Kick-off: tracked remote-control slope mower

Contractors who keep road banks, dykes and orchards still send people with brush cutters onto slopes where nobody should stand. We will build them a petrol-powered lawn mower on two rubber tracks, steered from a hand transmitter. Plan for 300 machines a year.

What it has to do:
- Cut 800 mm wide, at any height from 30 to 130 mm, set from the transmitter.
- Work on banks of 45 degrees, and stand still there with the power off.
- Drive at 4.5 km/h or more on level ground.
- Mow for an hour on one filling.
- Let the cutter ride over a 20 mm bump anywhere in that height range, and let the tracks pass a 25 mm stone caught inside them.
- Bring the blades to rest within 3 s of switching off. The safety rules cap blade tips at 96 m/s.
- Stop tracks and cutter if the radio signal is lost or the stop button on the machine is pressed. Nothing may restart by itself.

What it has to fit:
- The customers' trailers have 1,350 mm between the wheel arches and 1,400 mm of free bed.
- Orchard branches leave 800 mm of height.
- Target mass is 255 kg, for the ramps they already own.
- Their vans carry 24 V chargers, and the machine must charge from one.

It lives outdoors, in wet grass, dust and rain, and is serviced in a yard with ordinary hand tools.

We are a steel fabrication shop. We have no press tools for large panels, and a mould is worth making only for a part we need at least 2,000 times a year. Final assembly is one fitter with a hoist.

---

**What a 45 degree bank asks for**

I size everything for 290 kg, because my first sum of engine, tracks, batteries and steel comes out there and not at the 255 kg wanted. Climbing at 45 degrees with 0.05 of rolling resistance takes 290 × 9.81 × (0.707 + 0.035) = 2,110 N, or 1,055 N a track. The track's cords run at 114 mm radius on the sprocket, so each side needs 120 N m.

Across the slope, the machine stays upright if its centre of gravity is lower than the outer wheel rims are wide of the middle, which is 581 mm. Up or down it, the limit is its distance from the nearer end axle, 497 mm at best; that has to be worked out. The whole machine is 690 mm high with its heavy parts low, so width isn't the problem. Grip is: 45 degrees needs a friction coefficient of about 1 from the lugs, and only a trial will show that. Rubber on wet grass hardly reaches it, and a sliding machine can run someone down. The lugs need steel spikes, or a winch rope if those slip in the trial. The spikes may stand out 10 mm at most, or the lowest cut on hard ground rises above 30 mm. How they hold in the rubber has still to be worked out.

**Where the engine goes**

A fixed engine would keep the lift light. But the cutter's spindle is only 178 mm from the crankshaft. Even with the belts level at mid-height, 100 mm of deck travel would tilt them by 16 degrees at each end. They would jump off. So the engine stands on the deck and rises with it, and the lift carries about 100 kg. A vertical-shaft engine suits the 800 mm height limit and needs no right-angle gearbox.

That settles the track drive too. Shafts or hydraulic hoses would have to follow the moving engine; cables just hang in loops. The engine turns a 28 V, 80 A generator, and each track has its own 24 V, 1,600 W brushless gear motor. At 3,000 rpm that is 5.1 N m; through 26:1 at 94 % it gives 124 N m at 115 rpm, or 4.96 km/h. The 200 N m peak is for turning. A 16 N m spring brake on each motor holds 416 N m at the sprocket against the 115 N m that the bank pulls.

At peak torque the four M10 gearbox bolts, on a 46 mm radius, each carry 200 / (4 × 0.046) = 1.1 kN from the torque alone. They go through a 6 mm plate welded across a gap in the side rails, and a 4 mm tie joins the two gearboxes. The sprocket is laser-cut 12 mm wear plate on a turned C45 hub.

**One rotor, slowed down**

On the crankshaft at 3,600 rpm an 800 mm rotor would run its tips at 151 m/s. Two small rotors could run at engine speed, but they must overlap to leave no uncut strip, so they need staggering or timing. I take one rotor and two XPA belts from a 112 to a 180 mm pulley: 2,240 rpm and 94 m/s.

Two blades swing on a bar of 8 mm steel, so that a stone folds a blade back before it bends the spindle. Each is cranked 16 mm down, which keeps the bolt heads above the cutting edge. A blade of 0.4 kg with its centre at 317 mm pulls 7 kN and tries to straighten that crank with up to 7,000 × 16 / 160 = 700 MPa, so its steel is 42CrMo4, hardened to 900 MPa yield. Its fatigue life is still to be calculated.

An electromagnetic clutch drives the rotor. With its coil off, a 12 N m spring brake acts, which is 19 N m at the spindle. With an estimated 0.17 kg m², the rotor stops in 0.17 × 235 / 19 = 2.1 s.

The spindle runs in two 25 × 52 × 15 sealed bearings. The deck is 3 mm sheet, too limp to hold them alone, so a folded channel under it closes a box 144 mm wide and 48 mm deep, with an 8 mm seat inside.

**Lifting 100 kg and letting it float**

Four bell cranks carry the deck on flat hangers. On each side a link joins two cranks, and one self-locking 2 kN actuator pushes it. The worst place is the lowest cut, where the deck moves 2.2 mm for each millimetre of rod: 490 N × 2.2 = 1.1 kN. The range from 20 to 150 mm uses 109 of the 110 mm stroke.

The rod pushes each link through a collar but doesn't hold it down, so the deck can ride up against a light spring. Two 20 mm guide bars keep it square. They stand in rubber bushes, because a one-sided bump rolls the deck.

**Tracks that swallow a stone**

Each track has 42 links of 65 mm. Eight wheels a side run in pairs, straddling a beam and the guide teeth. That makes 2,400 wheels a year in each of two sizes, enough for moulds. They are PBT-GF30, which takes up little water, so the pressed bearing seats keep their size in wet grass; their grip after creep is to be tested. Ribs and 4 mm walls avoid thick sections, and the seats are bored after moulding.

The front idler slides against a spring of 64 N/mm set to 1.74 kN. In reverse up the bank the track pulls 2.1 kN on the idler, which then gives 6 mm. A 25 mm stone on the idler needs about 22 mm of extra track. I allow 14 mm of recoil, which frees 27 mm, and then a sleeve inside the spring stops it.

**Frame, skin and rear bay**

At 300 a year, with no large press tools, the body is sawn square tube and laser-cut, folded sheet. Rails and legs are 40 × 40 × 2.5 mm, roof posts 30 × 30 × 2.5 mm, panels 2 mm. If the lower track takes all the side load on a bank, 2.0 kN acts 0.3 m below the roots of two legs: 300 N m each, or 71 MPa in the tube, against 235 MPa yield. Weld fatigue needs its own sum. Frame and deck are powder-coated after welding, with bores and threads masked.

Batteries, tank and electronics sit on a tray behind the engine. A welded bulkhead and a drain in the tray keep spilt petrol from the electrics. Nose down it can run off the open front onto the brake resistor, so the tray needs a lip, and a drain hose at the lip that leads clear of the deck, as the present drain then lies uphill. The stop button, main switch and aerial are fixed to the frame, so the rear panel comes off without unplugging anything.

Two 12 V, 20 Ah batteries feed a driver limited to 100 A. Downhill it turns braking energy into heat in a resistor on the deck. One contact of the stop button feeds a run relay that holds itself in, so releasing the button restarts nothing. Leads to the deck hang in loops long enough for its whole travel.

**Putting it together**

The frame is welded and coated first, then takes the tank, track drives, tensioners and wheels. The deck is built complete on a bench, with engine, belts and blades, and hoisted in from below. Cranks, links and actuators are pinned with clevis and split pins. Electrics and panels follow, and the tracks go on last. A bolted hatch under the deck gives access to the clutch; two draw bolts tension the cutter belts by sliding the engine's stand.

**Check against the memo**

- Cut 800 mm wide, 30 to 130 mm high: met; 20 to 150 mm. The hand transmitter isn't chosen yet.
- 45 degrees: missed on wet grass until the tracks have their spikes. Drive torque is to be tested with them on, 124 against 120 N m, with only 3 % in hand on a guessed mass and rolling resistance. The 100 A limit slows the climb to an estimated 3.6 km/h. Turning on the bank draws on the 200 N m peak; that, grip and engine oiling at that angle are to be tested. Few small engines are approved beyond 30 degrees, so the maker must first approve this one for 45.
- Standing with the power off: met by the brakes, 416 against 115 N m, but missed by the grip on wet grass until the spikes are on and tested.
- Level speed: met, 4.96 km/h.
- One hour: to be tested. At full load, 11.9 kW × 0.35 kg/kWh / 0.74 kg/L is 5.6 L/h, from 6.3 L.
- 20 mm bump: met, with 23 mm at the 130 mm cut. At 150 mm only 3 mm is left between the deck's front lip and the frame's nose.
- 25 mm stone: met by geometry, 27 against 22 mm. But in reverse up the bank the 8 mm of recoil left frees only 16: missed, until the sleeve is 4 mm shorter.
- Blade stop: 2.1 s calculated, to be tested. Tip speed: 94 m/s at 3,600 rpm, but the cap is reached at 3,680, so the governor's no-load speed is to be tested. The engine is ordered with it set to 3,600 rpm at most and sealed, at some cost in power.
- Stop on signal loss or button, no self-restart: provided for, to be tested.
- Size: met; 1,207 wide over the wheel bolts, 1,253 long over the stop button, 690 high, or 700 on 10 mm spikes.
- Mass: missed, about 290 against 255 kg. Will the buyer take the extra 35 kg? If not, frame and deck must shed it. Before each customer's first delivery we check his ramps. Any not rated for the weighed machine, or too slippery for its steel spikes, are replaced first, because the machine could fall on someone.
- 24 V charging: met, by a fused socket; the main switch has to be on.
- Rain and dust: sealed electronics, to be tested; the track motors, lift actuators, fans, main switch and charging socket must be ordered sealed too.
- 300 a year, without large press tools: met.
- Moulds only for 2,000 parts a year or more: missed by the tracks, which are moulded to order for 600. Will the buyer pay for that mould? If not, we must find a catalogue track and work out sprocket, wheels and tensioner anew round its pitch and guide teeth.
- Assembly by one fitter with a hoist, service with hand tools: to be tested on the first machine.

Two trade-offs and a fault remain. At full charge the generator takes at least 2.2 kW of the engine's 11.9, so the cutter loses power in thick grass. The brake resistor takes 2 kW for 60 s, about 80 m down a 35 degree bank at full speed; longer or steeper descents must go slower. The driver enforces that itself: it holds the machine to the speed at which braking makes 2 kW, 3.8 km/h down 45 degrees, and after 60 s slows it until braking makes only 300 W, 0.7 km/h down 35 degrees. It cuts the speed, never the braking force. When the resistor's thermal switch trips, it sets the spring brakes until a new start, or the machine could run away. Both are to be tested. And the gearbox's input boss is only 9.5 mm from the track's edge, where packed mud will rub until a scraper is added.

The model that follows has no spikes, catalogue track, winch, tray lip or scraper. Six things hold up its release:

1. The buyer's answer on the track mould.
2. The spikes and their hold in the lugs.
3. Their trial on a wet bank.
4. The buyer's answer on the mass.
5. The engine maker's approval.
6. The other changes, sums and tests named above.

design.py (build123d, millimetres) builds the pieces and their assembly, and ends with product, the parts list, where each made piece names the folder of its shop programs. Its other words: bodies: what moves as one, the first standing still; joins: how the copies of a body hold; joints: a tree, each at 0 in the pose drawn; stops: copies that meet at the end of a range; loops: pins that close a linkage; couples: gears, screws, belts and cables; rolls: how it runs on the floor; springs: their two ends; cables: drawn only; order: each copy with the way it comes from, and how far; show: about six seconds of the product at work; along: threaded on before the wire is fixed; yearly: how many are made in a year; spec: the ratings, loads, sizes and flows of such a product; drives: what moves each axis; tools: tool points with their payload. Part 1 of 5:

FILE: design.py
"""Tracked remote-controlled slope mower: 800 mm cut, petrol engine on a lifting deck, electric tracks.

x runs across the machine, the nose points to -y, the machine's right side is at -x.
"""
from math import acos, atan2, cos, degrees, hypot, pi, radians, sin, sqrt, tan

from build123d import *


SIDES = (-1, 1)  # right, left
X, Y, Z = Vector(1, 0, 0), Vector(0, 1, 0), Vector(0, 0, 1)
CUT = Mode.SUBTRACT
CLEAR = {3: 3.4, 4: 4.5, 5: 5.5, 6: 6.6, 8: 9, 10: 11, 12: 13, 16: 17}  # ISO 273 clearance holes
PITCH = {3: 0.5, 4: 0.7, 5: 0.8, 6: 1, 8: 1.25, 10: 1.5, 12: 1.75, 16: 2}
CORE_DRILL, TAP_RUN_OUT = {4: 3.3, 5: 4.2, 6: 5, 8: 6.8, 10: 8.5, 16: 14}, 3  # blind holes are drilled so many pitches past the thread

# ---- Frame. Tube sections: width, height, wall, corner radius
RAIL, POST = 40, 30
RAIL_TUBE, POST_TUBE = (RAIL, RAIL, 2.5, 4), (POST, POST, 2.5, 4)
HALF = 412  # middle to the frame's outer face
RAIL_X, POST_X = HALF - RAIL / 2, HALF - POST / 2
RAIL_TOP = 345
RAIL_Z = RAIL_TOP - RAIL / 2
NOSE_Y, RIDGE_Y, TAIL_Y, RIDGE_Z = -367, 204, 773, 675
HOOD_SLOPE, LID_SLOPE, NOSE_SWEEP = 13.3, 9.7, 7.3
DRIVE_GAP = (365, 532)  # the rails stop either side of the gearbox
SUB_RAIL_Y = -125
MID_POST_Y, RIDGE_TUBE_DROP = 297, 4
CROSS_TUBES = (627, TAIL_Y - RAIL / 2)  # y
LEGS = ((-40, 295), (255, 320))  # y, and the height at which each leg leaves the frame; the track's top run passes 18 above the front one
LEG_LEAN, LEG_DROP = 45, 126

# ---- Panels
SKIN = 2
RIVET_HOLE, RIVET_HEAD, RIVET_FLANGE = 7, 1, 10  # M5 blind rivet nuts; the panels sit on their heads
PANEL_X, PANEL_Y = HALF + RIVET_HEAD, TAIL_Y + RIVET_HEAD
HOOD_SIDE, HOOD_TIP, HOOD_FLANGE = 593, 648, 32  # lengths down the slope from the ridge
HOOD_SCREWS = (30, 149, 268, 387, 535)
HOOD_SCREW_DROP = 17
HOOD_SLOTS = ((-210, 64), (-126, 98), (0, 148), (126, 98), (210, 64))  # middle, length
HOOD_SLOT_AT, HOOD_SLOT_W, HOOD_MOUTH_AT, HOOD_MOUTH = 490, 8, 516, 86
PLEATS, PLEAT_PITCH, PLEAT_H, PLEAT_W, PLEAT_T, PLEAT_END, PLEAT_AT = 20, 12, 18, 268, 0.5, (22, 16, 15), 245  # each end is a flat bar: length, its top's, height
HOOD_OPENING = (236, 250)  # under the pleated cover
LID_HALF, LID_GAP, LID_L, LID_OPENS = 380, 3, 425, 110
LID_RIB, LID_RIB_AT, LID_GRIP, LID_GRIP_AT = (630, 22), 192, (100, 40), 358
HINGE_X, HINGE_W, HINGE_LEAF, HINGE_T, HINGE_RISE, HINGE_STUDS = 196, 50, 36, 5, 6.5, (30, 25)
PANEL_EDGE = ((RIDGE_Y + 2, RIDGE_Z - 1), (261, 512), (279, RAIL_TOP - RAIL))
PANEL_ARCH = (466, 340, 165)  # y, z, radius
ROOF_SCREWS, POST_SCREWS, TAIL_SCREWS = (112, 252, 394), (550, 455, 360), (520, 400)
VENT_Y, VENT_TOP, VENT_STEP, VENT_ROWS, VENT = 686, 503, 18, 5, (94, 8)
SOCKET_AT, SOCKET_HOLE = (578, 540), 24
NOSE_BACK, LAMP_X, LAMP_Z, LAMP_OPENING = 7, 266, 453, (158, 40)
LAMP, LAMP_SCREWS, LAMP_BRACKET_W = (154, 36, 28), 90, 120
SWITCH_Z, SWITCH_HOLES, SWITCH_PLATE, SWITCH_WINDOW = 520, (338, 278), (144, 64, 14), 54  # the switches stay on the frame when the rear panel comes off
STOP_AT, AERIAL_AT, BREAKER_AT = (-SWITCH_HOLES[0], SWITCH_Z), (-SWITCH_HOLES[1], SWITCH_Z), (SWITCH_HOLES[1], SWITCH_Z)

# ---- Running gear
TRACK_X, TRACK_W, TRACK_T, TRACK_LUG, TRACK_LINKS, TRACK_CORD, TRACK_TOOTH = 513, 165, 11, 17, 42, 6, 26
END_R, MID_R, END_HUB_R, MID_HUB_R = 90, 68, 48, 42
TRACK_BED = TRACK_T + TRACK_LUG
STATIONS = ((-323, END_R), (59, MID_R), (349, MID_R), (671, END_R))  # y, wheel radius
AXLE_Z = {END_R: TRACK_BED + END_R, MID_R: TRACK_BED + MID_R - 0.5}  # the rollers bed into the rubber
WHEEL_GAP, RIM_W, WHEEL_W, WHEEL_WALL, WHEEL_RIBS = 36, 32, 43, 4, 8
WHEEL_BEARING = (20, 47, 14, 28.6)  # 6204: bore, outside, width, inner ring
WHEEL_SEAT, SPACER, CAP_D, CAP_T = 11, 3, 56, 3
WHEEL_BORE = WHEEL_BEARING[1] - 0.1  # grips the outer rings, which also lie either side of a shoulder
AXLE_D, AXLE_HOLE, AXLE_SHOULDER, END_TAP = 25, 25.25, WHEEL_GAP + WHEEL_SEAT, 24  # bright bar, welded in; depth of M10 end taps
AXLE_END = AXLE_SHOULDER + 2 * (WHEEL_BEARING[2] + SPACER)
LOWER_BEAM, UPPER_BEAM, GUIDE_TUBE, SLIDER = (60, RAIL, 3, 5), (RAIL, RAIL, 3, 5), (RAIL, RAIL, 3, 5), (POST, POST, 3, 5)
BEAM_TOP = 133
TENSION_Z = BEAM_TOP + RAIL / 2
LOWER_BEAM_Y, UPPER_BEAM_Y, GUIDE_TUBE_Y, SLIDER_Y = (-258, 400), (216, 690), (-140, -20), (-345, -9)
LUG_T, LUG_W, LUG_UP, BEAM_CAP_T, SLIDER_CAP_T = 6, 44, 40, 8, 4
SLIDE_BUSH, SLIDE_PLAY, PIP, PIP_AT = (30, 3), 0.4, (8, 0.7), 20  # length, flange; its pip snaps into a hole of the guide
TENSION_TRAVEL, TENSION_ROD, TENSION_SPRING = 40, 220, (6.5, 36, 115, 142, 11)  # wire, outside, fitted, free, coils: 1,740 N
RECOIL = 14
SPRING_WASHER = (17, 35, 5)  # for M16: bore, outside, thickness
RECOIL_SLEEVE = [(22, TENSION_SPRING[2] - RECOIL), SPRING_WASHER[1:], (20, 3)]  # stem, flange under the spring, pilot in the slider's cap: diameter and length
DRIVE_Y, DRIVE_Z = 455, 343
SPROCKET_R, SPROCKET_T, TEETH, NOTCH = 108, 12, 11, (33, 23, 18)  # notch: mouth, floor, depth
WINDOW_R, WINDOW_W, WINDOW_ARC, HUB_BOLT_R = 65, 26, 36, 36
HUB = ((44, 34), (96, 14), (40, 10))  # pilot, flange, boss: diameter and length
HUB_L = sum(length for _, length in HUB)
HUB_X = TRACK_X + SPROCKET_T / 2 - HUB[0][1]
SHAFT_D, SHOULDER_D, KEY_W, KEY_H, KEY_SEAT, KEYWAY_TOP = 25, 35, 8, 7, 4, 15.8  # DIN 6885 key 8 x 7
DRIVE_PLATE, DRIVE_PLATE_T = (-128, 150, -100, 75), 6  # about the output shaft: y from, to, z from, to
GEARBOX_R, GEARBOX_W, GEARBOX_NOSE, GEARBOX_BOLT_R, MOTOR_UP, DRIVE_RATIO = 60, 60, 64, 46, 100, 26
TIE_W, TIE_T, TIE_TOP, TIE_LEG, TIE_BOLTS = 70, 4, 28, 58, (36, -14)

# ---- Deck lift
LINK_X, PIVOT_Z, PIVOTS = 351, 376, (-235, 175)
CRANK_TOP, CRANK_TAIL, CRANK_OPEN, CRANK_ANGLE = 82, 92, 80, 3  # arms, the angle between them, the tail's angle as drawn
CRANK_T, CRANK_GAP, CRANK_BAR = 5, 8, 22
BIG_PIN, SMALL_PIN, PIN_PLAY = 16, 12, 0.06  # h11 pins in reamed holes
CRANK_SLEEVE, GUIDE_SLEEVE = (26, 18, 39, 1), (32, 23, 54, 1.5)  # outside, bore H7, length, lead-in
BUSH_PRESS = 0.07
BRACKET_T = 4
PIVOT_BRACKET, PIVOT_IN, STUD_FROM_PIVOT = (82, 45), 18, 53
LINK_W, LINK_TOP, LINK_EAR, LINK_STUD = 50, 28, 16, (97, 9)
HANGER_L, HANGER_W, HANGER_T, HANGER_FOOT = 131, 24, 6, 45
ACTUATOR_X, ACTUATOR_Y, ACTUATOR_Z, ACTUATOR_NOSE, ACTUATOR_OUT, ACTUATOR_STROKE = 346, 290, 519, 165, 56, 110
TRUNNION_Y, TRUNNION, FORK = 14, (20, 38, 24, 4), (34, 52, 17)  # pin, length, head, head height; fork width, length, ear
CLEVIS_W, CLEVIS_BACK, ACTUATOR_ARM_L = 29, 22, 86
FLOAT_SPRING, FLOAT_ROD = (2, 20, 52, 60, 8), 180
GAS_RISE, GAS_TUBE, GAS_STROKE, GAS_STUD = 9, 165, 130, 12.5
GUIDE_AT, GUIDE_D, GUIDE_L, GUIDE_UP = (294, 15), 20, 206, 8  # ground shaft as sold; its sleeve's middle above the rail's
GUIDE_FOOT, GUIDE_HOLE, GUIDE_MOUNT = (40, 28), 22, (10.1, 16, 25, 20, 24)  # each bar stands in a rubber bush, so that the deck can roll 3 degrees: bore, inner sleeve, outside, lengths
GUIDE_PLATE_W, GUIDE_PLATE_GAP = 64, 24
CUT_HEIGHT, CUT_RANGE = 100, (20, 150)

# ---- Deck and cutter. Heights count from the deck's top face
DECK_Y, DECK_Z, DECK_T = 55, 222, 3
DECK_HALF, DECK_FLAT, DECK_SHOULDER, DECK_DEEP = 412, 322, 75, 127
BOW = ((100, 479), (306, 429))  # x, reach from the spindle
LIP_UP, LIP_KNEE, LIP_FALL, LIP_H, STRIP_H, FLAP_T, TONGUES, SLIT_Z = 30, 330, 63, 56, 35, 4, 10, -18
FLAP_BOLTS = ((0, 14), (148, 14), (280, 14), (379, -24))
PAD, PAD_T, PAD_EDGE, DECK_LUG_W = (80, 90), 6, 370, 50
SKID, SKID_BELOW = (830, 24, 5), 5  # doubles each skirt's edge and runs 10 below the blades
BEAM_HALF, BEAM_DEEP, SEAT = 72, 48, (130, 118, 8)  # a channel closes the deck to a box from shoulder to shoulder; the spindle's seat lies in it
PAN_Y, PAN_DEEP, HATCH, HATCH_OPENING, HATCH_BOLTS = 300, 42, (230, 204), (170, 184), (202, 140)  # a second box under the engine holds the clutch
ENGINE_Y, ENGINE_BOLT_R, ENGINE_PILOT, CRANKSHAFT = 178, 127, 70, 25.4  # SAE J609 vertical shaft face, 10 inch bolt circle
STAND_H, STAND_T, STAND_HALF, STAND_FOOT, STAND_Y, STAND_BOLTS = 85, 4, 120, 44, (-312, 290), (-270, -150, 95, 260)
STAND_SLOT, GENERATOR_SLOT = 36, 28  # travel for fitting and setting the belts
STAND_END_T, DRAW_AT, DRAW_LUG = 5, (60, 322, 14), (40, 12, 6)  # two bolts draw the stand back: x, y, z; their lugs' foot, ear and thickness
COVER_T, COVER_Z, SIDE_COVER, STAND_WINDOW, WINDOW_Y, END_COVER = 1.5, 46, (270, 64), (220, 44), 70, (74, 28)  # belt covers
GENERATOR_AT, GENERATOR_EARS = (0, -235), 124
CUTTER_BELT_Z, GENERATOR_BELT_Z = 32, 64
CLUTCH_PULLEY, SPINDLE_PULLEY, CHARGE_PULLEY, GENERATOR_PULLEY = 112, 180, 112, 80  # datum diameters
BELT, GROOVES = (12.7, 10, 2.8), (-7.5, 7.5)  # ISO 4184 XPA: width, height, datum line below the back; the cutter's two grooves
CLUTCH_D, CLUTCH_Z, CLUTCH_TAB, CLUTCH_BOLT_Z = 150, (-22, 12), (20, 8), 28  # its field's tab is bolted to the stand's end through a rubber buffer
PIPE_AT, PIPE, PIPE_BEND, PIPE_TOP, PIPE_Z, PIPE_RUN, PIPE_TAIL = (222, 8), (28, 1.5), 48, 150, 56, 470, (60, 30)  # tail pipe; its tail's length and fall
PIPE_BOLTS, PIPE_BOLT_Z = (75, 105), 40
RESISTOR_AT, RESISTOR, RESISTOR_BOLTS = (95, 400), (170, 60, 38), 190  # the brake resistor lies behind the engine, where the cutter's air cools the deck
CUT_WIDTH, BAR, BLADE_T, BLADE_W, BLADE_PIVOT = 800, (540, 70, 8), 4, 60, 240
BLADE_RISE, BLADE_KNEE, BLADE_SLOPE = 16, 275, 35  # each blade is cranked, so that all bolt heads run 4 or more above its edge
BLADE_EDGE, BLADE_BEVEL, WING, WING_ANGLE = 78, 30, (74, 30), 30
BLADE_BUSH, BUSH_BORE, BUSH_EDGE, BLADE_EYE = [(22, BLADE_T + 0.5), (36, 4)], 12.2, 0.3, 22.4  # the blade swings on its stem and lies on its flange
BLADE_Z = CUT_HEIGHT - DECK_Z
BAR_Z = BLADE_Z + BLADE_RISE + BLADE_BUSH[0][1]
BLADE_HUB, BLADE_HUB_BOLT_R = ((40, 7.5), (90, 12), (45, 7)), 33
SPINDLE_BEARING = (25, 52, 15, 33.6)  # 6205
HOUSING_BORE = SPINDLE_BEARING[1] - 0.02  # N7
HOUSING_D, HOUSING_FLANGE, HOUSING_PILOT, HOUSING_Z, HOUSING_BOLT_R, SEAT_DEEP = 66, (110, 12), 62, (BAR_Z + 31, 14), 45, 17
SPINDLE_Z, SPINDLE_COLLAR, SPINDLE_KEYS, SPINDLE_KEY_L = (BAR_Z + 1, 40), (32, BAR_Z + 27, BAR_Z + 33), (BAR_Z + 14, 27), 20
SHAFT_WASHER, SHAFT_WASHER_BORE = (34, 6), 10.5  # it bridges a hub's bore and clamps the hub on its shaft

# ---- Rear bay
TRAY_T, TRAY_HALF, TRAY_Y = 4, 380, (540, 558, 765)  # its front edge in the middle and at the sides, its back edge
TRAY_Z = RAIL_TOP + TRAY_T
TANK, TANK_Y, TANK_NECK_Y, TANK_STRAP_Y = (262, 132, 202), 608, 570, 654
WELL_HALF, WELL_Y, WELL_H, DRAIN_D = 162, (544, 681), 212, 10  # a bulkhead parts the tank from the electrics
BATTERY, BATTERY_Y, BATTERY_STRAP_Y = (181, 77, 167), 729.5, 718
TAP_AT = (-20, 518, TRAY_Z + 16)
STRAP_W, STRAP_T, STRAP_FOOT, STRAP_PLAY = 25, 3, 28, 0.3
STRAP_PAD, PAD_SQUEEZED = (100, 20, 10), 7
TANK_ARMS, BATTERY_ARMS = [TANK[0] / 4], [s * BATTERY[0] / 2 for s in SIDES]
DRIVER_AT, DRIVER, DRIVER_BOLTS = (300, 655), (120, 180, 60), (136, 110)
CONTACTOR_AT, CONTACTOR_BOLTS = (194, 632), 68
BOX_AT, BOX, BOX_WALL, BOX_FEET, BUFFER = (-294, 655), (130, 206, 62), 3, (100, 136), (15, 15, 10)
BOARD, BOARD_HOLES, BOARD_UP, BOARD_T = (100, 190), (90, 180), 16, 1.6
BOARD_PORTS = {use: 17 * (k - 4.5) for k, use in enumerate(("right lamp", "left lamp", "left lift", "right lift", "clutch", "engine", "supply", "stop", "fan", "driver"))}  # y
PORT_X, PORT_UP, SENSOR_X, SENSOR_PLUGS, RADIO_PLUG = 44, 5, -26, {"left lift": 22, "right lift": 35}, 84
SOCKET_L, PLUG_OUT, PLUG_UP, RECEIVER_AT, COAX_Y = 8, 19, 26, (46, 40), 84
FAN, FAN_DEEP, FAN_BOLTS, FAN_Z = 80, 25, 71.5, 467
SOLENOID_AT = (-245, 215)
CLIP_W, CLIP_DROP, CLIP_BORE, CLIP_T = 12, 24, 8, 1.6
DECK_CLIPS = (((-240, -130), 90), ((-240, 60), 90), ((-120, 385), 0))  # screw, and the turn of the loop about it


# ---- Places that follow from the sizes
def polar(length, angle):
    return Vector(length * cos(radians(angle)), length * sin(radians(angle)))


def heading(way):
    return degrees(atan2(way.Y, way.X))


def left_of(way):
    return Vector(-way.Y, way.X)


def shifted(points, by):
    """The polyline moved to its left."""
    points = [Vector(p) for p in points]
    normals = [left_of((b - a).normalized()) for a, b in zip(points, points[1:])]
    corners = [normals[0], *((a + b) / (1 + a.dot(b)) for a, b in zip(normals, normals[1:])), normals[-1]]
    return [p + corner * by for p, corner in zip(points, corners)]


def mitred(points, first=0, last=0):
    """Tubes along a centre line, mitred where they meet: the start, direction and (length, mitre, mitre) of each."""
    points = [Vector(p) for p in points]
    ways = [b - a for a, b in zip(points, points[1:])]
    halves = [degrees(atan2(a.cross(b).Z, a.dot(b))) / 2 for a, b in zip(ways, ways[1:])]
    return [(p, way.normalized(), (way.length, m0, m1)) for p, way, m0, m1 in zip(points, ways, [first, *halves], [*(-h for h in halves), last])]


def wrap(wheels, grow=0):
    """A belt anticlockwise round (centre, radius): where it meets and leaves each."""
    wheels = [(Vector(c), r + grow) for c, r in wheels]
    normals = [polar(1, heading(b - a) - degrees(acos((ra - rb) / (b - a).length))) for (a, ra), (b, rb) in zip(wheels, wheels[1:] + wheels[:1])]
    return [(c, r, normals[k - 1], normals[k]) for k, (c, r) in enumerate(wheels)]


def runs(wheels, grow=0):
    """The arcs and straights of that belt."""
    turns, edges = wrap(wheels, grow), []
    for (c, r, on, off), (c2, r2, on2, _) in zip(turns, turns[1:] + turns[:1]):
        edges += [Edge.make_tangent_arc(c + on * r, left_of(on), c + off * r), Edge.make_line(c + off * r, c2 + on2 * r2)]
    return edges


def roof_z(y):
    return RIDGE_Z - abs(y - RIDGE_Y) * tan(radians(HOOD_SLOPE if y < RIDGE_Y else LID_SLOPE))


def lift_at(angle):
    """With the cranks' tails at this angle: the top pin and the tail pin from the pivot, and the height of the deck's pin."""
    top, tail = polar(CRANK_TOP, angle + CRANK_OPEN), polar(CRANK_TAIL, angle)
    return top, tail, PIVOT_Z + tail.Y - sqrt(HANGER_L**2 - (tail.X - HANGER_FOOT) ** 2)


NOSE_TIP = NOSE_Y - HALF * tan(radians(NOSE_SWEEP))
SIDE_RAIL, NOSE_TUBE = mitred(shifted([(HALF, DRIVE_GAP[0]), (HALF, NOSE_Y), (0, NOSE_TIP), (-HALF, NOSE_Y)], -RAIL / 2))[:2]
FRONT_POST, HOOD_RAIL, LID_RAIL, REAR_POST = mitred(shifted([(NOSE_Y, RAIL_TOP), *((y, roof_z(y)) for y in (NOSE_Y, RIDGE_Y, TAIL_Y)), (TAIL_Y, RAIL_TOP)], -POST / 2))
LEG_REACH = TRACK_X - RAIL - HALF
LEG_KNEE = Vector(HALF + LEG_REACH, -RAIL / 2 / cos(radians(LEG_LEAN)) - LEG_REACH * tan(radians(LEG_LEAN)))
THIGH, SHIN = mitred([(HALF, -RAIL / 2 / cos(radians(LEG_LEAN))), LEG_KNEE, LEG_KNEE - Y * LEG_DROP], -LEG_LEAN)
TUBES = {  # section, and length with the two mitres
    "side_rail": (RAIL_TUBE, SIDE_RAIL[2]),
    "nose_tube": (RAIL_TUBE, NOSE_TUBE[2]),
    "sub_rail": (RAIL_TUBE, (DRIVE_GAP[0] - SUB_RAIL_Y, 0, 0)),
    "rear_rail": (RAIL_TUBE, (TAIL_Y - DRIVE_GAP[1], 0, 0)),
    "cross_tube": (RAIL_TUBE, (2 * (HALF - RAIL), 0, 0)),
    "leg_brace": (RAIL_TUBE, THIGH[2]),
    "leg_upright": (RAIL_TUBE, SHIN[2]),
    "front_post": (POST_TUBE, FRONT_POST[2]),
    "hood_rail": (POST_TUBE, HOOD_RAIL[2]),
    "lid_rail": (POST_TUBE, LID_RAIL[2]),
    "rear_post": (POST_TUBE, REAR_POST[2]),
    "mid_post": (POST_TUBE, (roof_z(MID_POST_Y) - POST / cos(radians(LID_SLOPE)) - RAIL_TOP, 0, LID_SLOPE)),
    "roof_tube": (POST_TUBE, (2 * (HALF - POST), 0, 0)),
    "actuator_arm": (POST_TUBE, (ACTUATOR_ARM_L, 0, 0)),
    "lower_beam": (LOWER_BEAM, (LOWER_BEAM_Y[1] - LOWER_BEAM_Y[0], 0, 0)),
    "upper_beam": (UPPER_BEAM, (UPPER_BEAM_Y[1] - UPPER_BEAM_Y[0], 0, 0)),
    "slider_guide": (GUIDE_TUBE, (GUIDE_TUBE_Y[1] - GUIDE_TUBE_Y[0], 0, 0)),
    "idler_slider": (SLIDER, (SLIDER_Y[1] - SLIDER_Y[0], 0, 0)),
}
HOOD = Plane((0, RIDGE_Y, RIDGE_Z), X, (0, -sin(radians(HOOD_SLOPE)), cos(radians(HOOD_SLOPE))))  # the panels' undersides
LID = Plane((0, RIDGE_Y, RIDGE_Z), X, (0, sin(radians(LID_SLOPE)), cos(radians(LID_SLOPE))))
HINGE_Z = RIDGE_Z + SKIN + HINGE_RISE
HOOD_SCREW_AT = [HOOD.from_local_coords((0, -down, SKIN - HOOD_SCREW_DROP)) for down in HOOD_SCREWS]
ROOF_SCREW_AT = [LID.from_local_coords((0, down, -POST / 2)) for down in ROOF_SCREWS]
POST_SCREW_AT = [Vector(0, TAIL_Y - POST / 2, z) for z in POST_SCREWS]
HOOD_RAIL_HOLES = [(Vector(p.Y, p.Z) - HOOD_RAIL[0]).dot(HOOD_RAIL[1]) for p in HOOD_SCREW_AT]
LID_RAIL_HOLES = [(Vector(p.Y, p.Z) - LID_RAIL[0]).dot(LID_RAIL[1]) for p in ROOF_SCREW_AT]
REAR_POST_HOLES, REAR_POST_BACK_HOLES = ([REAR_POST[0].Y - z for z in heights] for heights in (POST_SCREWS, TAIL_SCREWS))
BEAM_AXLES = [(y - LOWER_BEAM_Y[0], AXLE_Z[r] - BEAM_TOP + LOWER_BEAM[0] / 2) for y, r in STATIONS[1:3]]
TRACK_WHEELS = [((y, AXLE_Z[r]), r) for y, r in STATIONS[::3]] + [((DRIVE_Y, DRIVE_Z), SPROCKET_R)]
SPROCKET_PHASE = heading(wrap(TRACK_WHEELS)[2][2] + wrap(TRACK_WHEELS)[2][3])  # a notch lies in the middle of the wrap
TOP_PIN, TAIL_PIN, DECK_PIN_Z = lift_at(CRANK_ANGLE)
LINK_Y, LINK_Z, LINK_L = sum(PIVOTS) / 2 + TOP_PIN.X, PIVOT_Z + TOP_PIN.Y, PIVOTS[1] - PIVOTS[0]
FORK_PIN = ACTUATOR_Z - LINK_Z - LINK_TOP
GAS_X = LINK_X + LINK_W / 2
GAS_FOOT, GAS_HEAD = Vector(PIVOTS[1] - STUD_FROM_PIVOT, PIVOT_Z), Vector(LINK_Y - LINK_L / 2 + LINK_STUD[0], LINK_Z + LINK_STUD[1])
GAS_L = (GAS_HEAD - GAS_FOOT).length
ROD_END = ACTUATOR_Y - ACTUATOR_NOSE - ACTUATOR_OUT
COLLAR_L = ROD_END - TRUNNION_Y - TRUNNION[0] / 2
CUTTER_WHEELS = [((0, 0), SPINDLE_PULLEY / 2), ((0, ENGINE_Y), CLUTCH_PULLEY / 2)]
GENERATOR_WHEELS = [(GENERATOR_AT, GENERATOR_PULLEY / 2), ((0, ENGINE_Y), CHARGE_PULLEY / 2)]
BOX_Z = TRAY_Z + BUFFER[1]
PORT_Z = BOARD_UP + BOARD_T + PORT_UP


def grid(width, length, about=(0, 0)):
    return [(about[0] + i * width / 2, about[1] + j * length / 2) for i in SIDES for j in SIDES]


def ring(radius, count=4, start=45):
    return [(p.X, p.Y) for p in (polar(radius, start + 360 * k / count) for k in range(count))]


STAND_SCREWS = [(s * (STAND_HALF + STAND_FOOT - 15), y) for s in SIDES for y in STAND_BOLTS]
HATCH_Y = (BEAM_HALF + PAN_Y) / 2 - 4
HATCH_SCREWS = grid(*HATCH_BOLTS, (0, HATCH_Y))
GUIDES = [(s * GUIDE_AT[0], GUIDE_AT[1] - DECK_Y) for s in SIDES]
COVER_SCREWS = [STAND_Y[0] + END_COVER[1] - 12, *(WINDOW_Y + s * (SIDE_COVER[0] / 2 - 12) for s in SIDES)]  # y
STAND_END_TAPS = [*((s * DRAW_AT[0], DRAW_AT[2]) for s in SIDES), *((x, PIPE_BOLT_Z) for x in PIPE_BOLTS)]
SOLENOID_SCREWS = [(SOLENOID_AT[0], SOLENOID_AT[1] + s * 32) for s in SIDES]
RESISTOR_SCREWS = [(RESISTOR_AT[0] + s * RESISTOR_BOLTS / 2, RESISTOR_AT[1]) for s in SIDES]
DECK_TAPS = [*SOLENOID_SCREWS, *RESISTOR_SCREWS, *(screw for screw, _ in DECK_CLIPS)]
STRAP_SCREWS = [(s * (half + STRAP_FOOT - 10), y) for half, y in ((TANK[0] / 2, TANK_STRAP_Y), (BATTERY[0], BATTERY_STRAP_Y)) for s in SIDES]
UNIT_SCREWS = [*grid(*DRIVER_BOLTS, DRIVER_AT), *((CONTACTOR_AT[0], CONTACTOR_AT[1] + s * CONTACTOR_BOLTS / 2) for s in SIDES)]
TRAY_TAPS, BUFFERS = [*STRAP_SCREWS, *UNIT_SCREWS], grid(*BOX_FEET, BOX_AT)


# ---- Features that many pieces share
def folded(points, thickness, radius=None):
    """The section of a sheet that is folded along this middle line."""
    radius, points = radius or thickness, [Vector(p) for p in points]
    sides = {side: shifted(points, side * thickness / 2) for side in SIDES}
    turns = [1 if (b - a).cross(c - b).Z > 0 else -1 for a, b, c in zip(points, points[1:], points[2:])]
    with BuildSketch() as section:
        Polygon(*sides[-1], *sides[1][::-1], align=None)
        for way, r in ((1, radius), (-1, radius + thickness)):
            corners = section.vertices()
            fillet([corners.sort_by_distance(sides[way * turn][k + 1])[0] for k, turn in enumerate(turns)], r)
    return section.sketch


def channel(width, height, thickness):
    """A U, open to the top, by its outer sizes."""
    half = (width - thickness) / 2
    return folded([(-half, height), (-half, thickness / 2), (half, thickness / 2), (half, height)], thickness)


def hat(half, height, foot, thickness):
    """A top hat on two feet, by the room inside it."""
    side, low, top = half + thickness / 2, thickness / 2, height + thickness / 2
    return folded([(-half - foot, low), (-side, low), (-side, top), (side, top), (side, low), (half + foot, low)], thickness)


def tube(name):
    """A sawn length of hollow section along x."""
    (width, height, wall, radius), (length, first, last) = TUBES[name]
    with BuildPart() as piece:
        with BuildSketch(Plane.YZ.offset(-width)):
            RectangleRounded(width, height, radius)
            RectangleRounded(width - 2 * wall, height - 2 * wall, radius - wall, mode=CUT)
        extrude(amount=length + 2 * width)
        split(bisect_by=Plane((0, 0, 0), z_dir=polar(1, -first)), keep=Keep.TOP)
        split(bisect_by=Plane((length, 0, 0), z_dir=polar(1, -last)), keep=Keep.BOTTOM)
    return piece.part


def turned(*profile):
    """A body of revolution about z, from (radius, z) corners."""
    with BuildPart() as piece:
        with BuildSketch(Plane.XZ):
            Polygon(*profile, align=None)
        revolve(axis=Axis.Z)
    return piece.part


def stepped(steps, z=0, edge=0.5):
    """The outside of a turned piece, from (diameter, length) steps, with every outer edge broken."""
    corners = []
    for k, (d, length) in enumerate(steps):
        low, high = (k == 0 or steps[k - 1][0] < d), (k == len(steps) - 1 or steps[k + 1][0] < d)
        corners += [(d / 2 - edge, z), (d / 2, z + edge)] if low else [(d / 2, z)]
        z += length
        corners += [(d / 2, z - edge), (d / 2 - edge, z)] if high else [(d / 2, z)]
    return corners


def led_in(bore, z0, z1, edge=0.5):
    """A bore with a chamfer at each mouth, from the top down."""
    return [(bore / 2 + edge, z1), (bore / 2, z1 - edge), (bore / 2, z0 + edge), (bore / 2 + edge, z0)]


def bored(steps, bore, z=0, edge=0.5):
    """That piece, solid or with a bore right through."""
    outside = stepped(steps, z, edge)
    top = outside[-1][1]
    return turned(*outside, *(led_in(bore, z, top, edge) if bore else [(0, top), (0, z)]))


def holes(points, diameter):
    with Locations(*points):
        Circle(diameter / 2, mode=CUT)


def round_bar(start, end, diameter, mode=Mode.ADD):
    start, end = Vector(start), Vector(end)
    add(Solid.make_cylinder(diameter / 2, (end - start).length, Plane(start, z_dir=end - start)), mode=mode)


def blind_tap(z, way, d, depth):
    """A tapped hole along the axis, from the end face at z, with its tap drill's run-out and point."""
    r, full = CORE_DRILL[d] / 2, depth + TAP_RUN_OUT * PITCH[d]
    corners = [(0, 0), (d / 2, 0), (d / 2, depth), (r, depth), (r, full), (0, full + r / tan(radians(70)))]
    add(turned(*((radius, z + way * along) for radius, along in corners)), mode=CUT)


def block(xs, ys, zs, radius=0, along=Axis.Z, mode=Mode.ADD):
    box = Solid.make_box(xs[1] - xs[0], ys[1] - ys[0], zs[1] - zs[0], Plane((xs[0], ys[0], zs[0])))
    add(box.fillet(radius, box.edges().filter_by(along) if along else box.edges()) if radius else box, mode=mode)


def keyway(z0, z1):
    block((0, KEYWAY_TOP), (-KEY_W / 2, KEY_W / 2), (z0, z1), mode=CUT)


def key_seat(z, length):
    with BuildSketch(Plane.YZ.offset(SHAFT_D / 2 - KEY_SEAT)) as seat:
        with Locations((0, z)):
            SlotOverall(length, KEY_W, rotation=90)
    extrude(seat.sketch, amount=KEY_H, mode=CUT)


def wall_holes(places, way):
    """Holes for rivet nuts in one wall of a post tube, at these distances along it."""
    for x in places:
        round_bar(X * x + way * (POST / 2 - 5), X * x + way * POST, RIVET_HOLE, CUT)


# ---- Welded frame
def make_side_rail():
    return tube("side_rail")


def make_nose_tube():
    return tube("nose_tube")


def make_sub_rail():
    return tube("sub_rail")


def make_rear_rail():
    return tube("rear_rail")


def make_cross_tube():
    return tube("cross_tube")


def make_leg_brace():
    return tube("leg_brace")


def make_leg_upright():
    return tube("leg_upright")


def make_front_post():
    return tube("front_post")


def make_mid_post():
    return tube("mid_post")


def make_roof_tube():
    return tube("roof_tube")


def make_actuator_arm():
    return tube("actuator_arm")


def make_upper_beam():
    return tube("upper_beam")


PIP_HOLES = (PIP_AT, GUIDE_TUBE_Y[1] - GUIDE_TUBE_Y[0] - PIP_AT)


def make_slider_guide():
    with BuildPart() as guide:
        add(tube("slider_guide"))
        for x in PIP_HOLES:  # underneath
            round_bar((x, 0, 0), (x, -RAIL, 0), PIP[0] + 0.2, CUT)
    return guide.part


def make_idler_slider():
    return tube("idler_slider")


def make_hood_rail():
    with BuildPart() as rail:
        add(tube("hood_rail"))
        for s in SIDES:  # drilled in both walls, so that one piece serves either side
            wall_holes(HOOD_RAIL_HOLES, Z * s)
    return rail.part


def make_lid_rail():
    with BuildPart() as rail:
        add(tube("lid_rail"))
        for s in SIDES:
            wall_holes(LID_RAIL_HOLES, Z * s)
    return rail.part


def make_rear_post():
    with BuildPart() as post:
        add(tube("rear_post"))
        for s in SIDES:
            wall_holes(REAR_POST_HOLES, Z * s)
        wall_holes(REAR_POST_BACK_HOLES, Y)
    return post.part


def make_lower_beam():
    with BuildPart() as beam:
        add(tube("lower_beam"))
        with Locations(*BEAM_AXLES):
            Hole(AXLE_HOLE / 2)
    return beam.part


def make_drive_plate():
    y0, y1, z0, z1 = DRIVE_PLATE
    with BuildPart() as plate:
        with BuildSketch() as outline:
            Polygon((y0, z0), (y1, z0), (y1, 10), (y1 - 40, z1), (y0 + 10, z1), (y0, 10), align=None)
            fillet(outline.vertices(), 10)
            Circle((GEARBOX_NOSE + 0.4) / 2, mode=CUT)
            holes(ring(GEARBOX_BOLT_R), CLEAR[10])
        extrude(amount=DRIVE_PLATE_T / 2, both=True)
    return plate.part


def make_drive_tie():
    with BuildPart() as tie:
        with BuildSketch(Plane.XZ):
            add(channel(2 * (HALF - GEARBOX_W), TIE_LEG, TIE_T))
        extrude(amount=TIE_W / 2, both=True)
        with BuildSketch(Plane.YZ):
            with Locations(*((s * TIE_BOLTS[0] / 2, TIE_TOP - TIE_BOLTS[1]) for s in SIDES)):
                Circle(CLEAR[8] / 2)
        extrude(amount=HALF, both=True, mode=CUT)
    return tie.part


def make_tray():
    middle, front, back = TRAY_Y
    half = [(WELL_HALF + 12, middle), (WELL_HALF + 30, front), (TRAY_HALF, front), (TRAY_HALF, back)]
    with BuildPart() as tray:
        with BuildSketch() as outline:
            Polygon(*half, *((-x, y) for x, y in half[::-1]), align=None)
            fillet(outline.vertices(), 6)
            holes(TRAY_TAPS, 5)
            holes(BUFFERS, CLEAR[4])
            holes([(0, WELL_Y[1] - DRAIN_D)], DRAIN_D)
        extrude(amount=TRAY_T)
    return tray.part


def make_bulkhead():
    """A U round the tank, open to the front."""
    with BuildPart() as bulkhead:
        with BuildSketch(Plane.XZ):
            add(channel(2 * (WELL_HALF + COVER_T), WELL_Y[1] - WELL_Y[0] + COVER_T, COVER_T))
        extrude(amount=WELL_H / 2, both=True)
    return bulkhead.part


def make_switch_plate():
    """A channel from the rear post inward, with two IEC 60947 panel holes."""
    length, width, flange = SWITCH_PLATE
    with BuildPart() as plate:
        with BuildSketch(Plane.YZ):
            add(channel(width, flange, SKIN))
        extrude(amount=length)
        with Locations(*((HALF - POST - x, 0) for x in SWITCH_HOLES)):
            Hole(22.3 / 2)
    return plate.part


def make_fan_plate():
    with BuildPart() as plate:
        with BuildSketch():
            with Locations((TAIL_Y - VENT_Y - 16, 0)):
                RectangleRounded(TAIL_Y - VENT_Y - 16 + FAN / 2 + 6, FAN + 12, 5, align=(Align.MAX, Align.CENTER))
            for radius in range(18, FAN // 2 - 2, 8):  # finger guard
                for k in range(4):
                    gap = degrees(5 / radius)
                    SlotArc(Edge.make_circle(radius, start_angle=90 * k + gap, end_angle=90 * k + 90 - gap), 6, mode=CUT)
            holes(grid(FAN_BOLTS, FAN_BOLTS), CLEAR[4])
        extrude(amount=SKIN / 2, both=True)
    return plate.part


def strap(half, length, height, middle, arms):
    """A top hat across what it holds down, with arms that hook over its front and back."""
    with BuildPart() as piece:
        with BuildSketch(Plane.XZ):
            add(hat(half + STRAP_PLAY, height, STRAP_FOOT - STRAP_PLAY, STRAP_T))
        extrude(amount=STRAP_W / 2, both=True)
        with BuildSketch(*(Plane.YZ.offset(x) for x in arms)):
            with Locations(Location((middle, height + STRAP_T), 180)):
                add(channel(length + 2 * (STRAP_PLAY + STRAP_T), STRAP_W + STRAP_T, STRAP_T))
        extrude(amount=STRAP_W / 2, both=True)
        with Locations(*((s * (half + STRAP_FOOT - 10), 0) for s in SIDES)):
            Hole(CLEAR[5] / 2)
    return piece.part


def make_tank_strap():
    return strap(TANK[0] / 2, TANK[1], TANK[2] + PAD_SQUEEZED, TANK_Y - TANK_STRAP_Y, TANK_ARMS)


def make_battery_strap():
    return strap(*BATTERY[:2], BATTERY[2] + PAD_SQUEEZED, BATTERY_Y - BATTERY_STRAP_Y, BATTERY_ARMS)


# ---- Panels
def nose_plane(s):
    """The nose's outer face at the middle of a lamp, z outward."""
    y = NOSE_TIP + NOSE_BACK + LAMP_X * tan(radians(NOSE_SWEEP))
    return Plane((s * LAMP_X, y, LAMP_Z), polar(1, s * NOSE_SWEEP), polar(1, s * NOSE_SWEEP - 90))


def make_nose():
    half, tip = HALF - POST - 0.2, NOSE_TIP + NOSE_BACK + SKIN / 2
    corner = tip + half * tan(radians(NOSE_SWEEP))
    with BuildPart() as nose:
        with BuildSketch(Plane.XY.offset(RAIL_TOP)):
            add(folded([(-half, corner), (0, tip), (half, corner)], SKIN))
        extrude(amount=RIDGE_Z - RAIL_TOP)
        with BuildSketch(Plane.XZ):  # its top edge lies just under the hood
            Polygon((-HALF, roof_z(NOSE_Y + NOSE_BACK) - 0.6), (0, roof_z(tip) - 0.8), (HALF, roof_z(NOSE_Y + NOSE_BACK) - 0.6), (HALF, RIDGE_Z), (-HALF, RIDGE_Z), align=None)
        extrude(amount=-tip + 10, mode=CUT)
        with BuildSketch(*(nose_plane(s) for s in SIDES)):
            RectangleRounded(*LAMP_OPENING, 2)
        extrude(amount=2 * SKIN, both=True, mode=CUT)
    return nose.part


def make_lamp_bracket():
    with BuildPart() as bracket:
        with BuildSketch(Plane.YZ):
            add(hat(LAMP_OPENING[1] / 2 + 3, LAMP[2] - 1, 18, SKIN))
        extrude(amount=LAMP_BRACKET_W / 2, both=True)
        with Locations(*((s * LAMP_SCREWS / 2, 0) for s in SIDES)):
            Hole(CLEAR[5] / 2)
        Hole(8)  # for the lead
    return bracket.part


def make_hood():
    flat, side = HALF - SKIN - 1, PANEL_X + SKIN / 2
    with BuildPart() as hood:
        with BuildSketch(Plane.XZ):
            add(folded([(-side, SKIN - HOOD_FLANGE), (-side, SKIN / 2), (side, SKIN / 2), (side, SKIN - HOOD_FLANGE)], SKIN))
        extrude(amount=HOOD_TIP + 1)
        with BuildSketch():  # the pointed front edge
            Polygon((-HALF - 10, 1), (-HALF - 10, -HOOD_SIDE), (-flat, -HOOD_SIDE), (0, -HOOD_TIP), (flat, -HOOD_SIDE), (HALF + 10, -HOOD_SIDE), (HALF + 10, 1), align=None)
        extrude(amount=HOOD_FLANGE, both=True, mode=Mode.INTERSECT)
        with BuildSketch():
            for x, length, down in [*((x, length, HOOD_SLOT_AT) for x, length in HOOD_SLOTS), (0, HOOD_MOUTH, HOOD_MOUTH_AT)]:
                with Locations((x, -down)):
                    Rectangle(length, HOOD_SLOT_W)
            with Locations((0, -PLEAT_AT)):
                RectangleRounded(*HOOD_OPENING, 20)
            with Locations(*hinge_studs(-1)):
                Circle(CLEAR[5] / 2)
        extrude(amount=SKIN, mode=CUT)
        with BuildSketch(Plane.YZ):
            with Locations(*((-down, SKIN - HOOD_SCREW_DROP) for down in HOOD_SCREWS)):
                Circle(CLEAR[6] / 2)
        extrude(amount=PANEL_X + SKIN, both=True, mode=CUT)
    return hood.part


def hinge_studs(way):
    return [(s * HINGE_X + k * HINGE_STUDS[0] / 2, way * HINGE_STUDS[1]) for s in SIDES for k in SIDES]


def make_pleated_cover():
    (length, top, height), start, low = PLEAT_END, -PLEATS * PLEAT_PITCH / 2, PLEAT_T / 2
    zigzag = [(start + k * PLEAT_PITCH / 2, PLEAT_H + 2 if k % 2 else low - 1.4) for k in range(2 * PLEATS + 1)]
    end = [(start - length + x, z) for x, z in ((top, low), (0, low), (0, height), (top, height))]  # its flat underside is bonded to the hood
    with BuildPart() as cover:
        with BuildSketch(Plane.YZ):
            add(folded([*end, *zigzag, *((-x, z) for x, z in end[::-1])], PLEAT_T))
        extrude(amount=PLEAT_W / 2, both=True)
    return cover.part


def make_lid():
    with BuildPart() as lid:
        with BuildSketch():
            with Locations((0, (LID_GAP + LID_L) / 2)):
                RectangleRounded(2 * LID_HALF, LID_L - LID_GAP, 4)
            with Locations((0, LID_GRIP_AT)):
                RectangleRounded(*LID_GRIP, 5, mode=CUT)
            holes(hinge_studs(1), CLEAR[5])
        extrude(amount=SKIN)
    return lid.part


def make_lid_rib():
    with BuildPart() as rib:
        with BuildSketch():
            SlotOverall(*LID_RIB)
        extrude(amount=SKIN)
    return rib.part


def make_side_panel():
    top, _, foot = PANEL_EDGE
    corner = (PANEL_Y + SKIN, roof_z(TAIL_Y))
    half_slot = VENT[0] / 2 - 3
    with BuildPart() as panel:
        with BuildSketch():
            with BuildLine():
                ThreePointArc(*PANEL_EDGE)
                Polyline(foot, (corner[0], foot[1]), corner, top)
            make_face()
            holes([PANEL_ARCH[:2]], 2 * PANEL_ARCH[2])
            with Locations((VENT_Y, VENT_TOP)):
                SlotOverall(*VENT, mode=CUT)
            with Locations(*((VENT_Y + s * (VENT[0] - half_slot) / 2, VENT_TOP - k * VENT_STEP) for s in SIDES for k in range(1, VENT_ROWS))):
                SlotOverall(half_slot, VENT[1], mode=CUT)
            with Locations(SOCKET_AT):
                RectangleRounded(SOCKET_HOLE, SOCKET_HOLE, 1, mode=CUT)
            holes([(p.Y, p.Z) for p in ROOF_SCREW_AT + POST_SCREW_AT], CLEAR[6])
        extrude(amount=SKIN / 2, both=True)
    return panel.part


def make_rear_panel():
    front = LID.from_local_coords((0, LID_L + LID_GAP, SKIN / 2))
    back = PANEL_Y + SKIN / 2
    fold = front.Z - (back - front.Y) * tan(radians(LID_SLOPE))
    with BuildPart() as panel:
        with BuildSketch(Plane.YZ):
            add(folded([(front.Y, front.Z), (back, fold), (back, RAIL_TOP - RAIL)], SKIN))
        extrude(amount=HALF, both=True)
        for s in SIDES:  # the top lies between the rails
            block(sorted((s * LID_HALF, s * HALF)), (front.Y - 5, back + 5), (fold - 8, RIDGE_Z), mode=CUT)
        with BuildSketch(Plane.XZ.offset(-back)):
            with Locations(*((s * POST_X, z) for s in SIDES for z in TAIL_SCREWS)):
                Circle(CLEAR[6] / 2)
            with Locations(STOP_AT, BREAKER_AT, AERIAL_AT):
                Circle(SWITCH_WINDOW / 2)
        extrude(amount=SKIN, both=True, mode=CUT)
    return panel.part


# ---- Running gear
AXLE_HALF = AXLE_END - 0.5  # short of the last spacer, so that the end bolt clamps the inner rings
JOURNAL = (WHEEL_BEARING[0] - 0.01, AXLE_HALF - AXLE_SHOULDER)
AXLE_STEPS = [JOURNAL, (AXLE_D, 2 * AXLE_SHOULDER), JOURNAL]

def make_axle():
    with BuildPart() as axle:
        add(bored(AXLE_STEPS, 0, -AXLE_HALF))
        for s in SIDES:
            blind_tap(s * AXLE_HALF, -s, 10, END_TAP)
    return axle.part


def make_axle_lug():
    with BuildPart() as plate:
        with BuildSketch():
            Circle(LUG_W / 2)
            Rectangle(LUG_W, LUG_UP, align=(Align.CENTER, Align.MIN))
            Circle(AXLE_HOLE / 2, mode=CUT)
        extrude(amount=LUG_T / 2, both=True)
    return plate.part


def make_beam_cap():
    with BuildPart() as cap:
        with BuildSketch():
            RectangleRounded(RAIL - 2, RAIL - 2, 4)
            Circle(8, mode=CUT)  # M16 for the tension rod
        extrude(amount=BEAM_CAP_T)
    return cap.part


def make_slider_cap():
    with BuildPart() as cap:
        with BuildSketch():
            RectangleRounded(POST, POST, 5)
            Circle((RECOIL_SLEEVE[2][0] + 0.4) / 2, mode=CUT)
        extrude(amount=SLIDER_CAP_T)
    return cap.part


def wheel_face(radius, hub):
    """The wheel's outer skin, from the tread's inner edge to the outer bearing seat; the tread has 1 degree of draft."""
    seat, web = WHEEL_BORE / 2, RIM_W - 4
    floor = WHEEL_SEAT + WHEEL_BEARING[2] + SPACER
    return [(radius, 0), (radius - 0.55, RIM_W - 1.5), (radius - 2, RIM_W), (radius - 13, RIM_W), (radius - 16, web), (hub + 1, web), (hub, web + 1),
            (hub - 0.5, WHEEL_W - 1.5), (hub - 2, WHEEL_W), (seat + 0.6, WHEEL_W), (seat, WHEEL_W - 0.6), (seat, floor), (seat - 3, floor)]


def wheel_envelope(radius, hub):
    face = wheel_face(radius, hub)
    return turned(*face, (0, face[-1][1]), (0, 0))


def wheel(radius, hub):
    seat, wall, web = WHEEL_BORE / 2, WHEEL_WALL, RIM_W - 4
    floor = WHEEL_SEAT + WHEEL_BEARING[2]
    with BuildPart() as hollow:  # cored out from the inner side and ribbed
        add(turned((radius - wall, 0), (radius - wall - 0.55, RIM_W - wall), (radius - 11, RIM_W - wall), (radius - 14, web - wall), (hub - wall + 0.5, web - wall),
                   (hub - wall - 0.5, WHEEL_W - wall), (seat + wall + 0.3, WHEEL_W - wall), (seat + wall - 0.3, WHEEL_SEAT - 1), (seat + 0.6, WHEEL_SEAT - 1),
                   (seat, WHEEL_SEAT - 0.4), (seat, floor), (seat - 3, floor), (seat - 3, floor + SPACER), (0, floor + SPACER), (0, 0)))
        with BuildSketch(*(Plane(polar(seat + 1, a), polar(1, a + 90), polar(1, a)) for a in range(0, 360, 360 // WHEEL_RIBS))):
            Polygon((-1.1, WHEEL_SEAT + 1), (1.1, WHEEL_SEAT + 1), (1.55, WHEEL_W), (-1.55, WHEEL_W), align=None)
        extrude(amount=radius, mode=CUT)
    with BuildPart() as piece:
        add(wheel_envelope(radius, hub))
        add(hollow.part, mode=CUT)
    return piece.part


def make_end_wheel():
    return wheel(END_R, END_HUB_R)


def make_middle_wheel():
    return wheel(MID_R, MID_HUB_R)


def make_wheel_washer():
    with BuildPart() as washer:
        with BuildSketch():
            Circle(CAP_D / 2)
            Circle(10.5 / 2, mode=CUT)
        extrude(amount=CAP_T)
    return washer.part


def make_sprocket():
    mouth, floor, deep = NOTCH
    with BuildPart() as sprocket:
        with BuildSketch() as outline:
            Circle(SPROCKET_R)
            with PolarLocations(SPROCKET_R - deep, TEETH):
                Polygon((0, -floor / 2), (deep, -mouth / 2), (deep, mouth / 2), (0, floor / 2), align=None, mode=CUT)
            fillet([v for v in outline.vertices() if hypot(v.X, v.Y) < SPROCKET_R - 5], 7)
            fillet([v for v in outline.vertices() if hypot(v.X, v.Y) > SPROCKET_R - 0.1], 3)
            for k in range(4):
                SlotArc(Edge.make_circle(WINDOW_R, start_angle=90 * k - WINDOW_ARC / 2, end_angle=90 * k + WINDOW_ARC / 2), WINDOW_W, mode=CUT)
            Circle((HUB[0][0] + 0.3) / 2, mode=CUT)
            holes(ring(HUB_BOLT_R), CLEAR[10])
        extrude(amount=SPROCKET_T / 2, both=True)
    return sprocket.part


def make_sprocket_hub():
    with BuildPart() as hub:
        add(bored(HUB, SHAFT_D))
        keyway(0, HUB_L)
        with Locations(*ring(HUB_BOLT_R)):
            Hole(CLEAR[10] / 2, HUB_L)
    return hub.part


def make_recoil_sleeve():
    return bored(RECOIL_SLEEVE, SPRING_WASHER[0], -sum(length for _, length in RECOIL_SLEEVE[:2]), BUSH_EDGE)


def coil(wire, outside, fitted, *_):
    return turned((outside / 2 - wire, 0), (outside / 2, 0), (outside / 2, fitted), (outside / 2 - wire, fitted))


def make_tension_spring():
    return coil(*TENSION_SPRING)


def make_float_spring():
    return coil(*FLOAT_SPRING)


# ---- Deck lift
def make_pivot_bracket():
    length, height = PIVOT_BRACKET
    with BuildPart() as bracket:
        with BuildSketch(Plane.XZ.offset(PIVOT_IN)):
            add(channel(RAIL, height, BRACKET_T))
        extrude(amount=-length)
        fillet(bracket.edges().filter_by(Axis.X).group_by(Axis.Z)[-1], 10)
        round_bar((-RAIL, 0, PIVOT_Z - RAIL_TOP), (RAIL, 0, PIVOT_Z - RAIL_TOP), BIG_PIN, CUT)
        round_bar((-RAIL, STUD_FROM_PIVOT, PIVOT_Z - RAIL_TOP), (RAIL, STUD_FROM_PIVOT, PIVOT_Z - RAIL_TOP), CLEAR[6], CUT)
    return bracket.part


def make_crank_plate():
    corners = [Vector(0, 0), polar(CRANK_TAIL, 0), polar(CRANK_TOP, CRANK_OPEN)]
    with BuildPart() as plate:
        with BuildSketch() as outline:
            Polygon(*corners, align=None)
            offset(amount=CRANK_BAR / 2)
            with Locations(corners[0], corners[2]):
                Circle(CRANK_SLEEVE[0] / 2 + 5)
            with Locations(corners[1]):
                Circle(SMALL_PIN + 1)
            with BuildSketch(mode=CUT) as window:
                Polygon(*shifted([corners[2], *corners, corners[0]], CRANK_BAR / 2)[1:4], align=None)
                fillet(window.vertices(), 6)
            holes([corners[0], corners[2]], CRANK_SLEEVE[0] + 0.2)
            holes([corners[1]], SMALL_PIN)
        extrude(amount=CRANK_T / 2, both=True)
    return plate.part


def sleeve(outside, bore, length, lead):
    return turned(*stepped([(outside, length)], -length / 2), *led_in(bore, -length / 2, length / 2, lead))


def make_crank_sleeve():
    return sleeve(*CRANK_SLEEVE)


def make_guide_sleeve():
    return sleeve(*GUIDE_SLEEVE)


def make_link():
    half = LINK_L / 2 + LINK_EAR
    with BuildPart() as link:
        with BuildSketch(Plane.XZ):
            with Locations(Location((0, LINK_TOP), 180)):
                add(channel(LINK_W, LINK_TOP + LINK_EAR + 1, BRACKET_T))
        extrude(amount=half, both=True)
        with BuildSketch(Plane.YZ):
            with Locations((0, -2)):
                Rectangle(LINK_L, LINK_TOP + 3, align=(Align.CENTER, Align.MIN))
            Rectangle(2 * half, LINK_TOP + 1, align=(Align.CENTER, Align.MIN))
            with GridLocations(LINK_L, 0, 2, 1):
                Circle(LINK_EAR)
                Circle(BIG_PIN / 2, mode=CUT)
            holes([(s * (LINK_L / 2 - LINK_STUD[0]), LINK_STUD[1]) for s in SIDES], CLEAR[6])
        extrude(amount=LINK_W, both=True, mode=Mode.INTERSECT)
    return link.part


def lug(foot, width, ear, hole, thickness):
    """A flat lug about its hole, standing on a foot so far below it."""
    with BuildPart() as piece:
        with BuildSketch():
            Circle(ear)
            lean = degrees(acos(ear / hypot(foot, width / 2))) - degrees(atan2(foot, width / 2))
            Polygon((-width / 2, -foot), (width / 2, -foot), polar(ear, lean), polar(ear, 180 - lean), align=None)
            Circle(hole / 2, mode=CUT)
        extrude(amount=thickness / 2, both=True)
    return piece.part


def make_link_lug():
    return lug(FORK_PIN, *FORK[1:], TRUNNION[0], BRACKET_T)


TRUNNION_STEPS, TRUNNION_END, ROD_HOLE = [(TRUNNION[0] - 0.1, TRUNNION[1]), TRUNNION[2:]], FORK[0] / 2 + 0.5 - TRUNNION[1], 10.5


def make_trunnion():
    with BuildPart() as trunnion:
        add(bored(TRUNNION_STEPS, 0, TRUNNION_END, 1))
        round_bar(X * -TRUNNION[0], X * TRUNNION[0], ROD_HOLE, CUT)
    return trunnion.part


def make_rod_collar():
    return bored([(TRUNNION[0], COLLAR_L)], ROD_HOLE)


def make_actuator_lug():
    return lug(CLEVIS_BACK, POST - 2, SMALL_PIN + 1, SMALL_PIN, BRACKET_T)


def make_hanger():
    with BuildPart() as hanger:
        with BuildSketch():
            SlotCenterToCenter(HANGER_L, HANGER_W)
            holes([(s * HANGER_L / 2, 0) for s in SIDES], SMALL_PIN)
        extrude(amount=HANGER_T / 2, both=True)
    return hanger.part


def make_guide_plate():
    return lug(HALF - RAIL - GUIDE_AT[0], GUIDE_PLATE_W, GUIDE_SLEEVE[0] / 2 + 9, GUIDE_SLEEVE[0] + 0.3, BRACKET_T)


GUIDE_SEAT = GUIDE_FOOT[1] - GUIDE_MOUNT[3]
GUIDE_SOCKET = [*led_in(GUIDE_MOUNT[2], 0, GUIDE_FOOT[1])[:2], (GUIDE_MOUNT[2] / 2, GUIDE_SEAT), (GUIDE_HOLE / 2, GUIDE_SEAT)]


def make_guide_foot():
    return turned(*stepped([GUIDE_FOOT]), *GUIDE_SOCKET, *led_in(GUIDE_HOLE, 0, GUIDE_SEAT)[2:])


def make_guide_bar():
    with BuildPart() as bar:
        add(bored([(GUIDE_D, GUIDE_L)], 0, edge=1))
        blind_tap(0, 1, 10, END_TAP)
    return bar.part


# ---- Deck and cutter
def bow(by=0):
    """The deck's front edge in plan, moved outward."""
    half = [*BOW, (DECK_HALF, BOW[1][1])]
    return shifted([*((-x, -y) for x, y in half[::-1]), *((x, -y) for x, y in half)], -by)
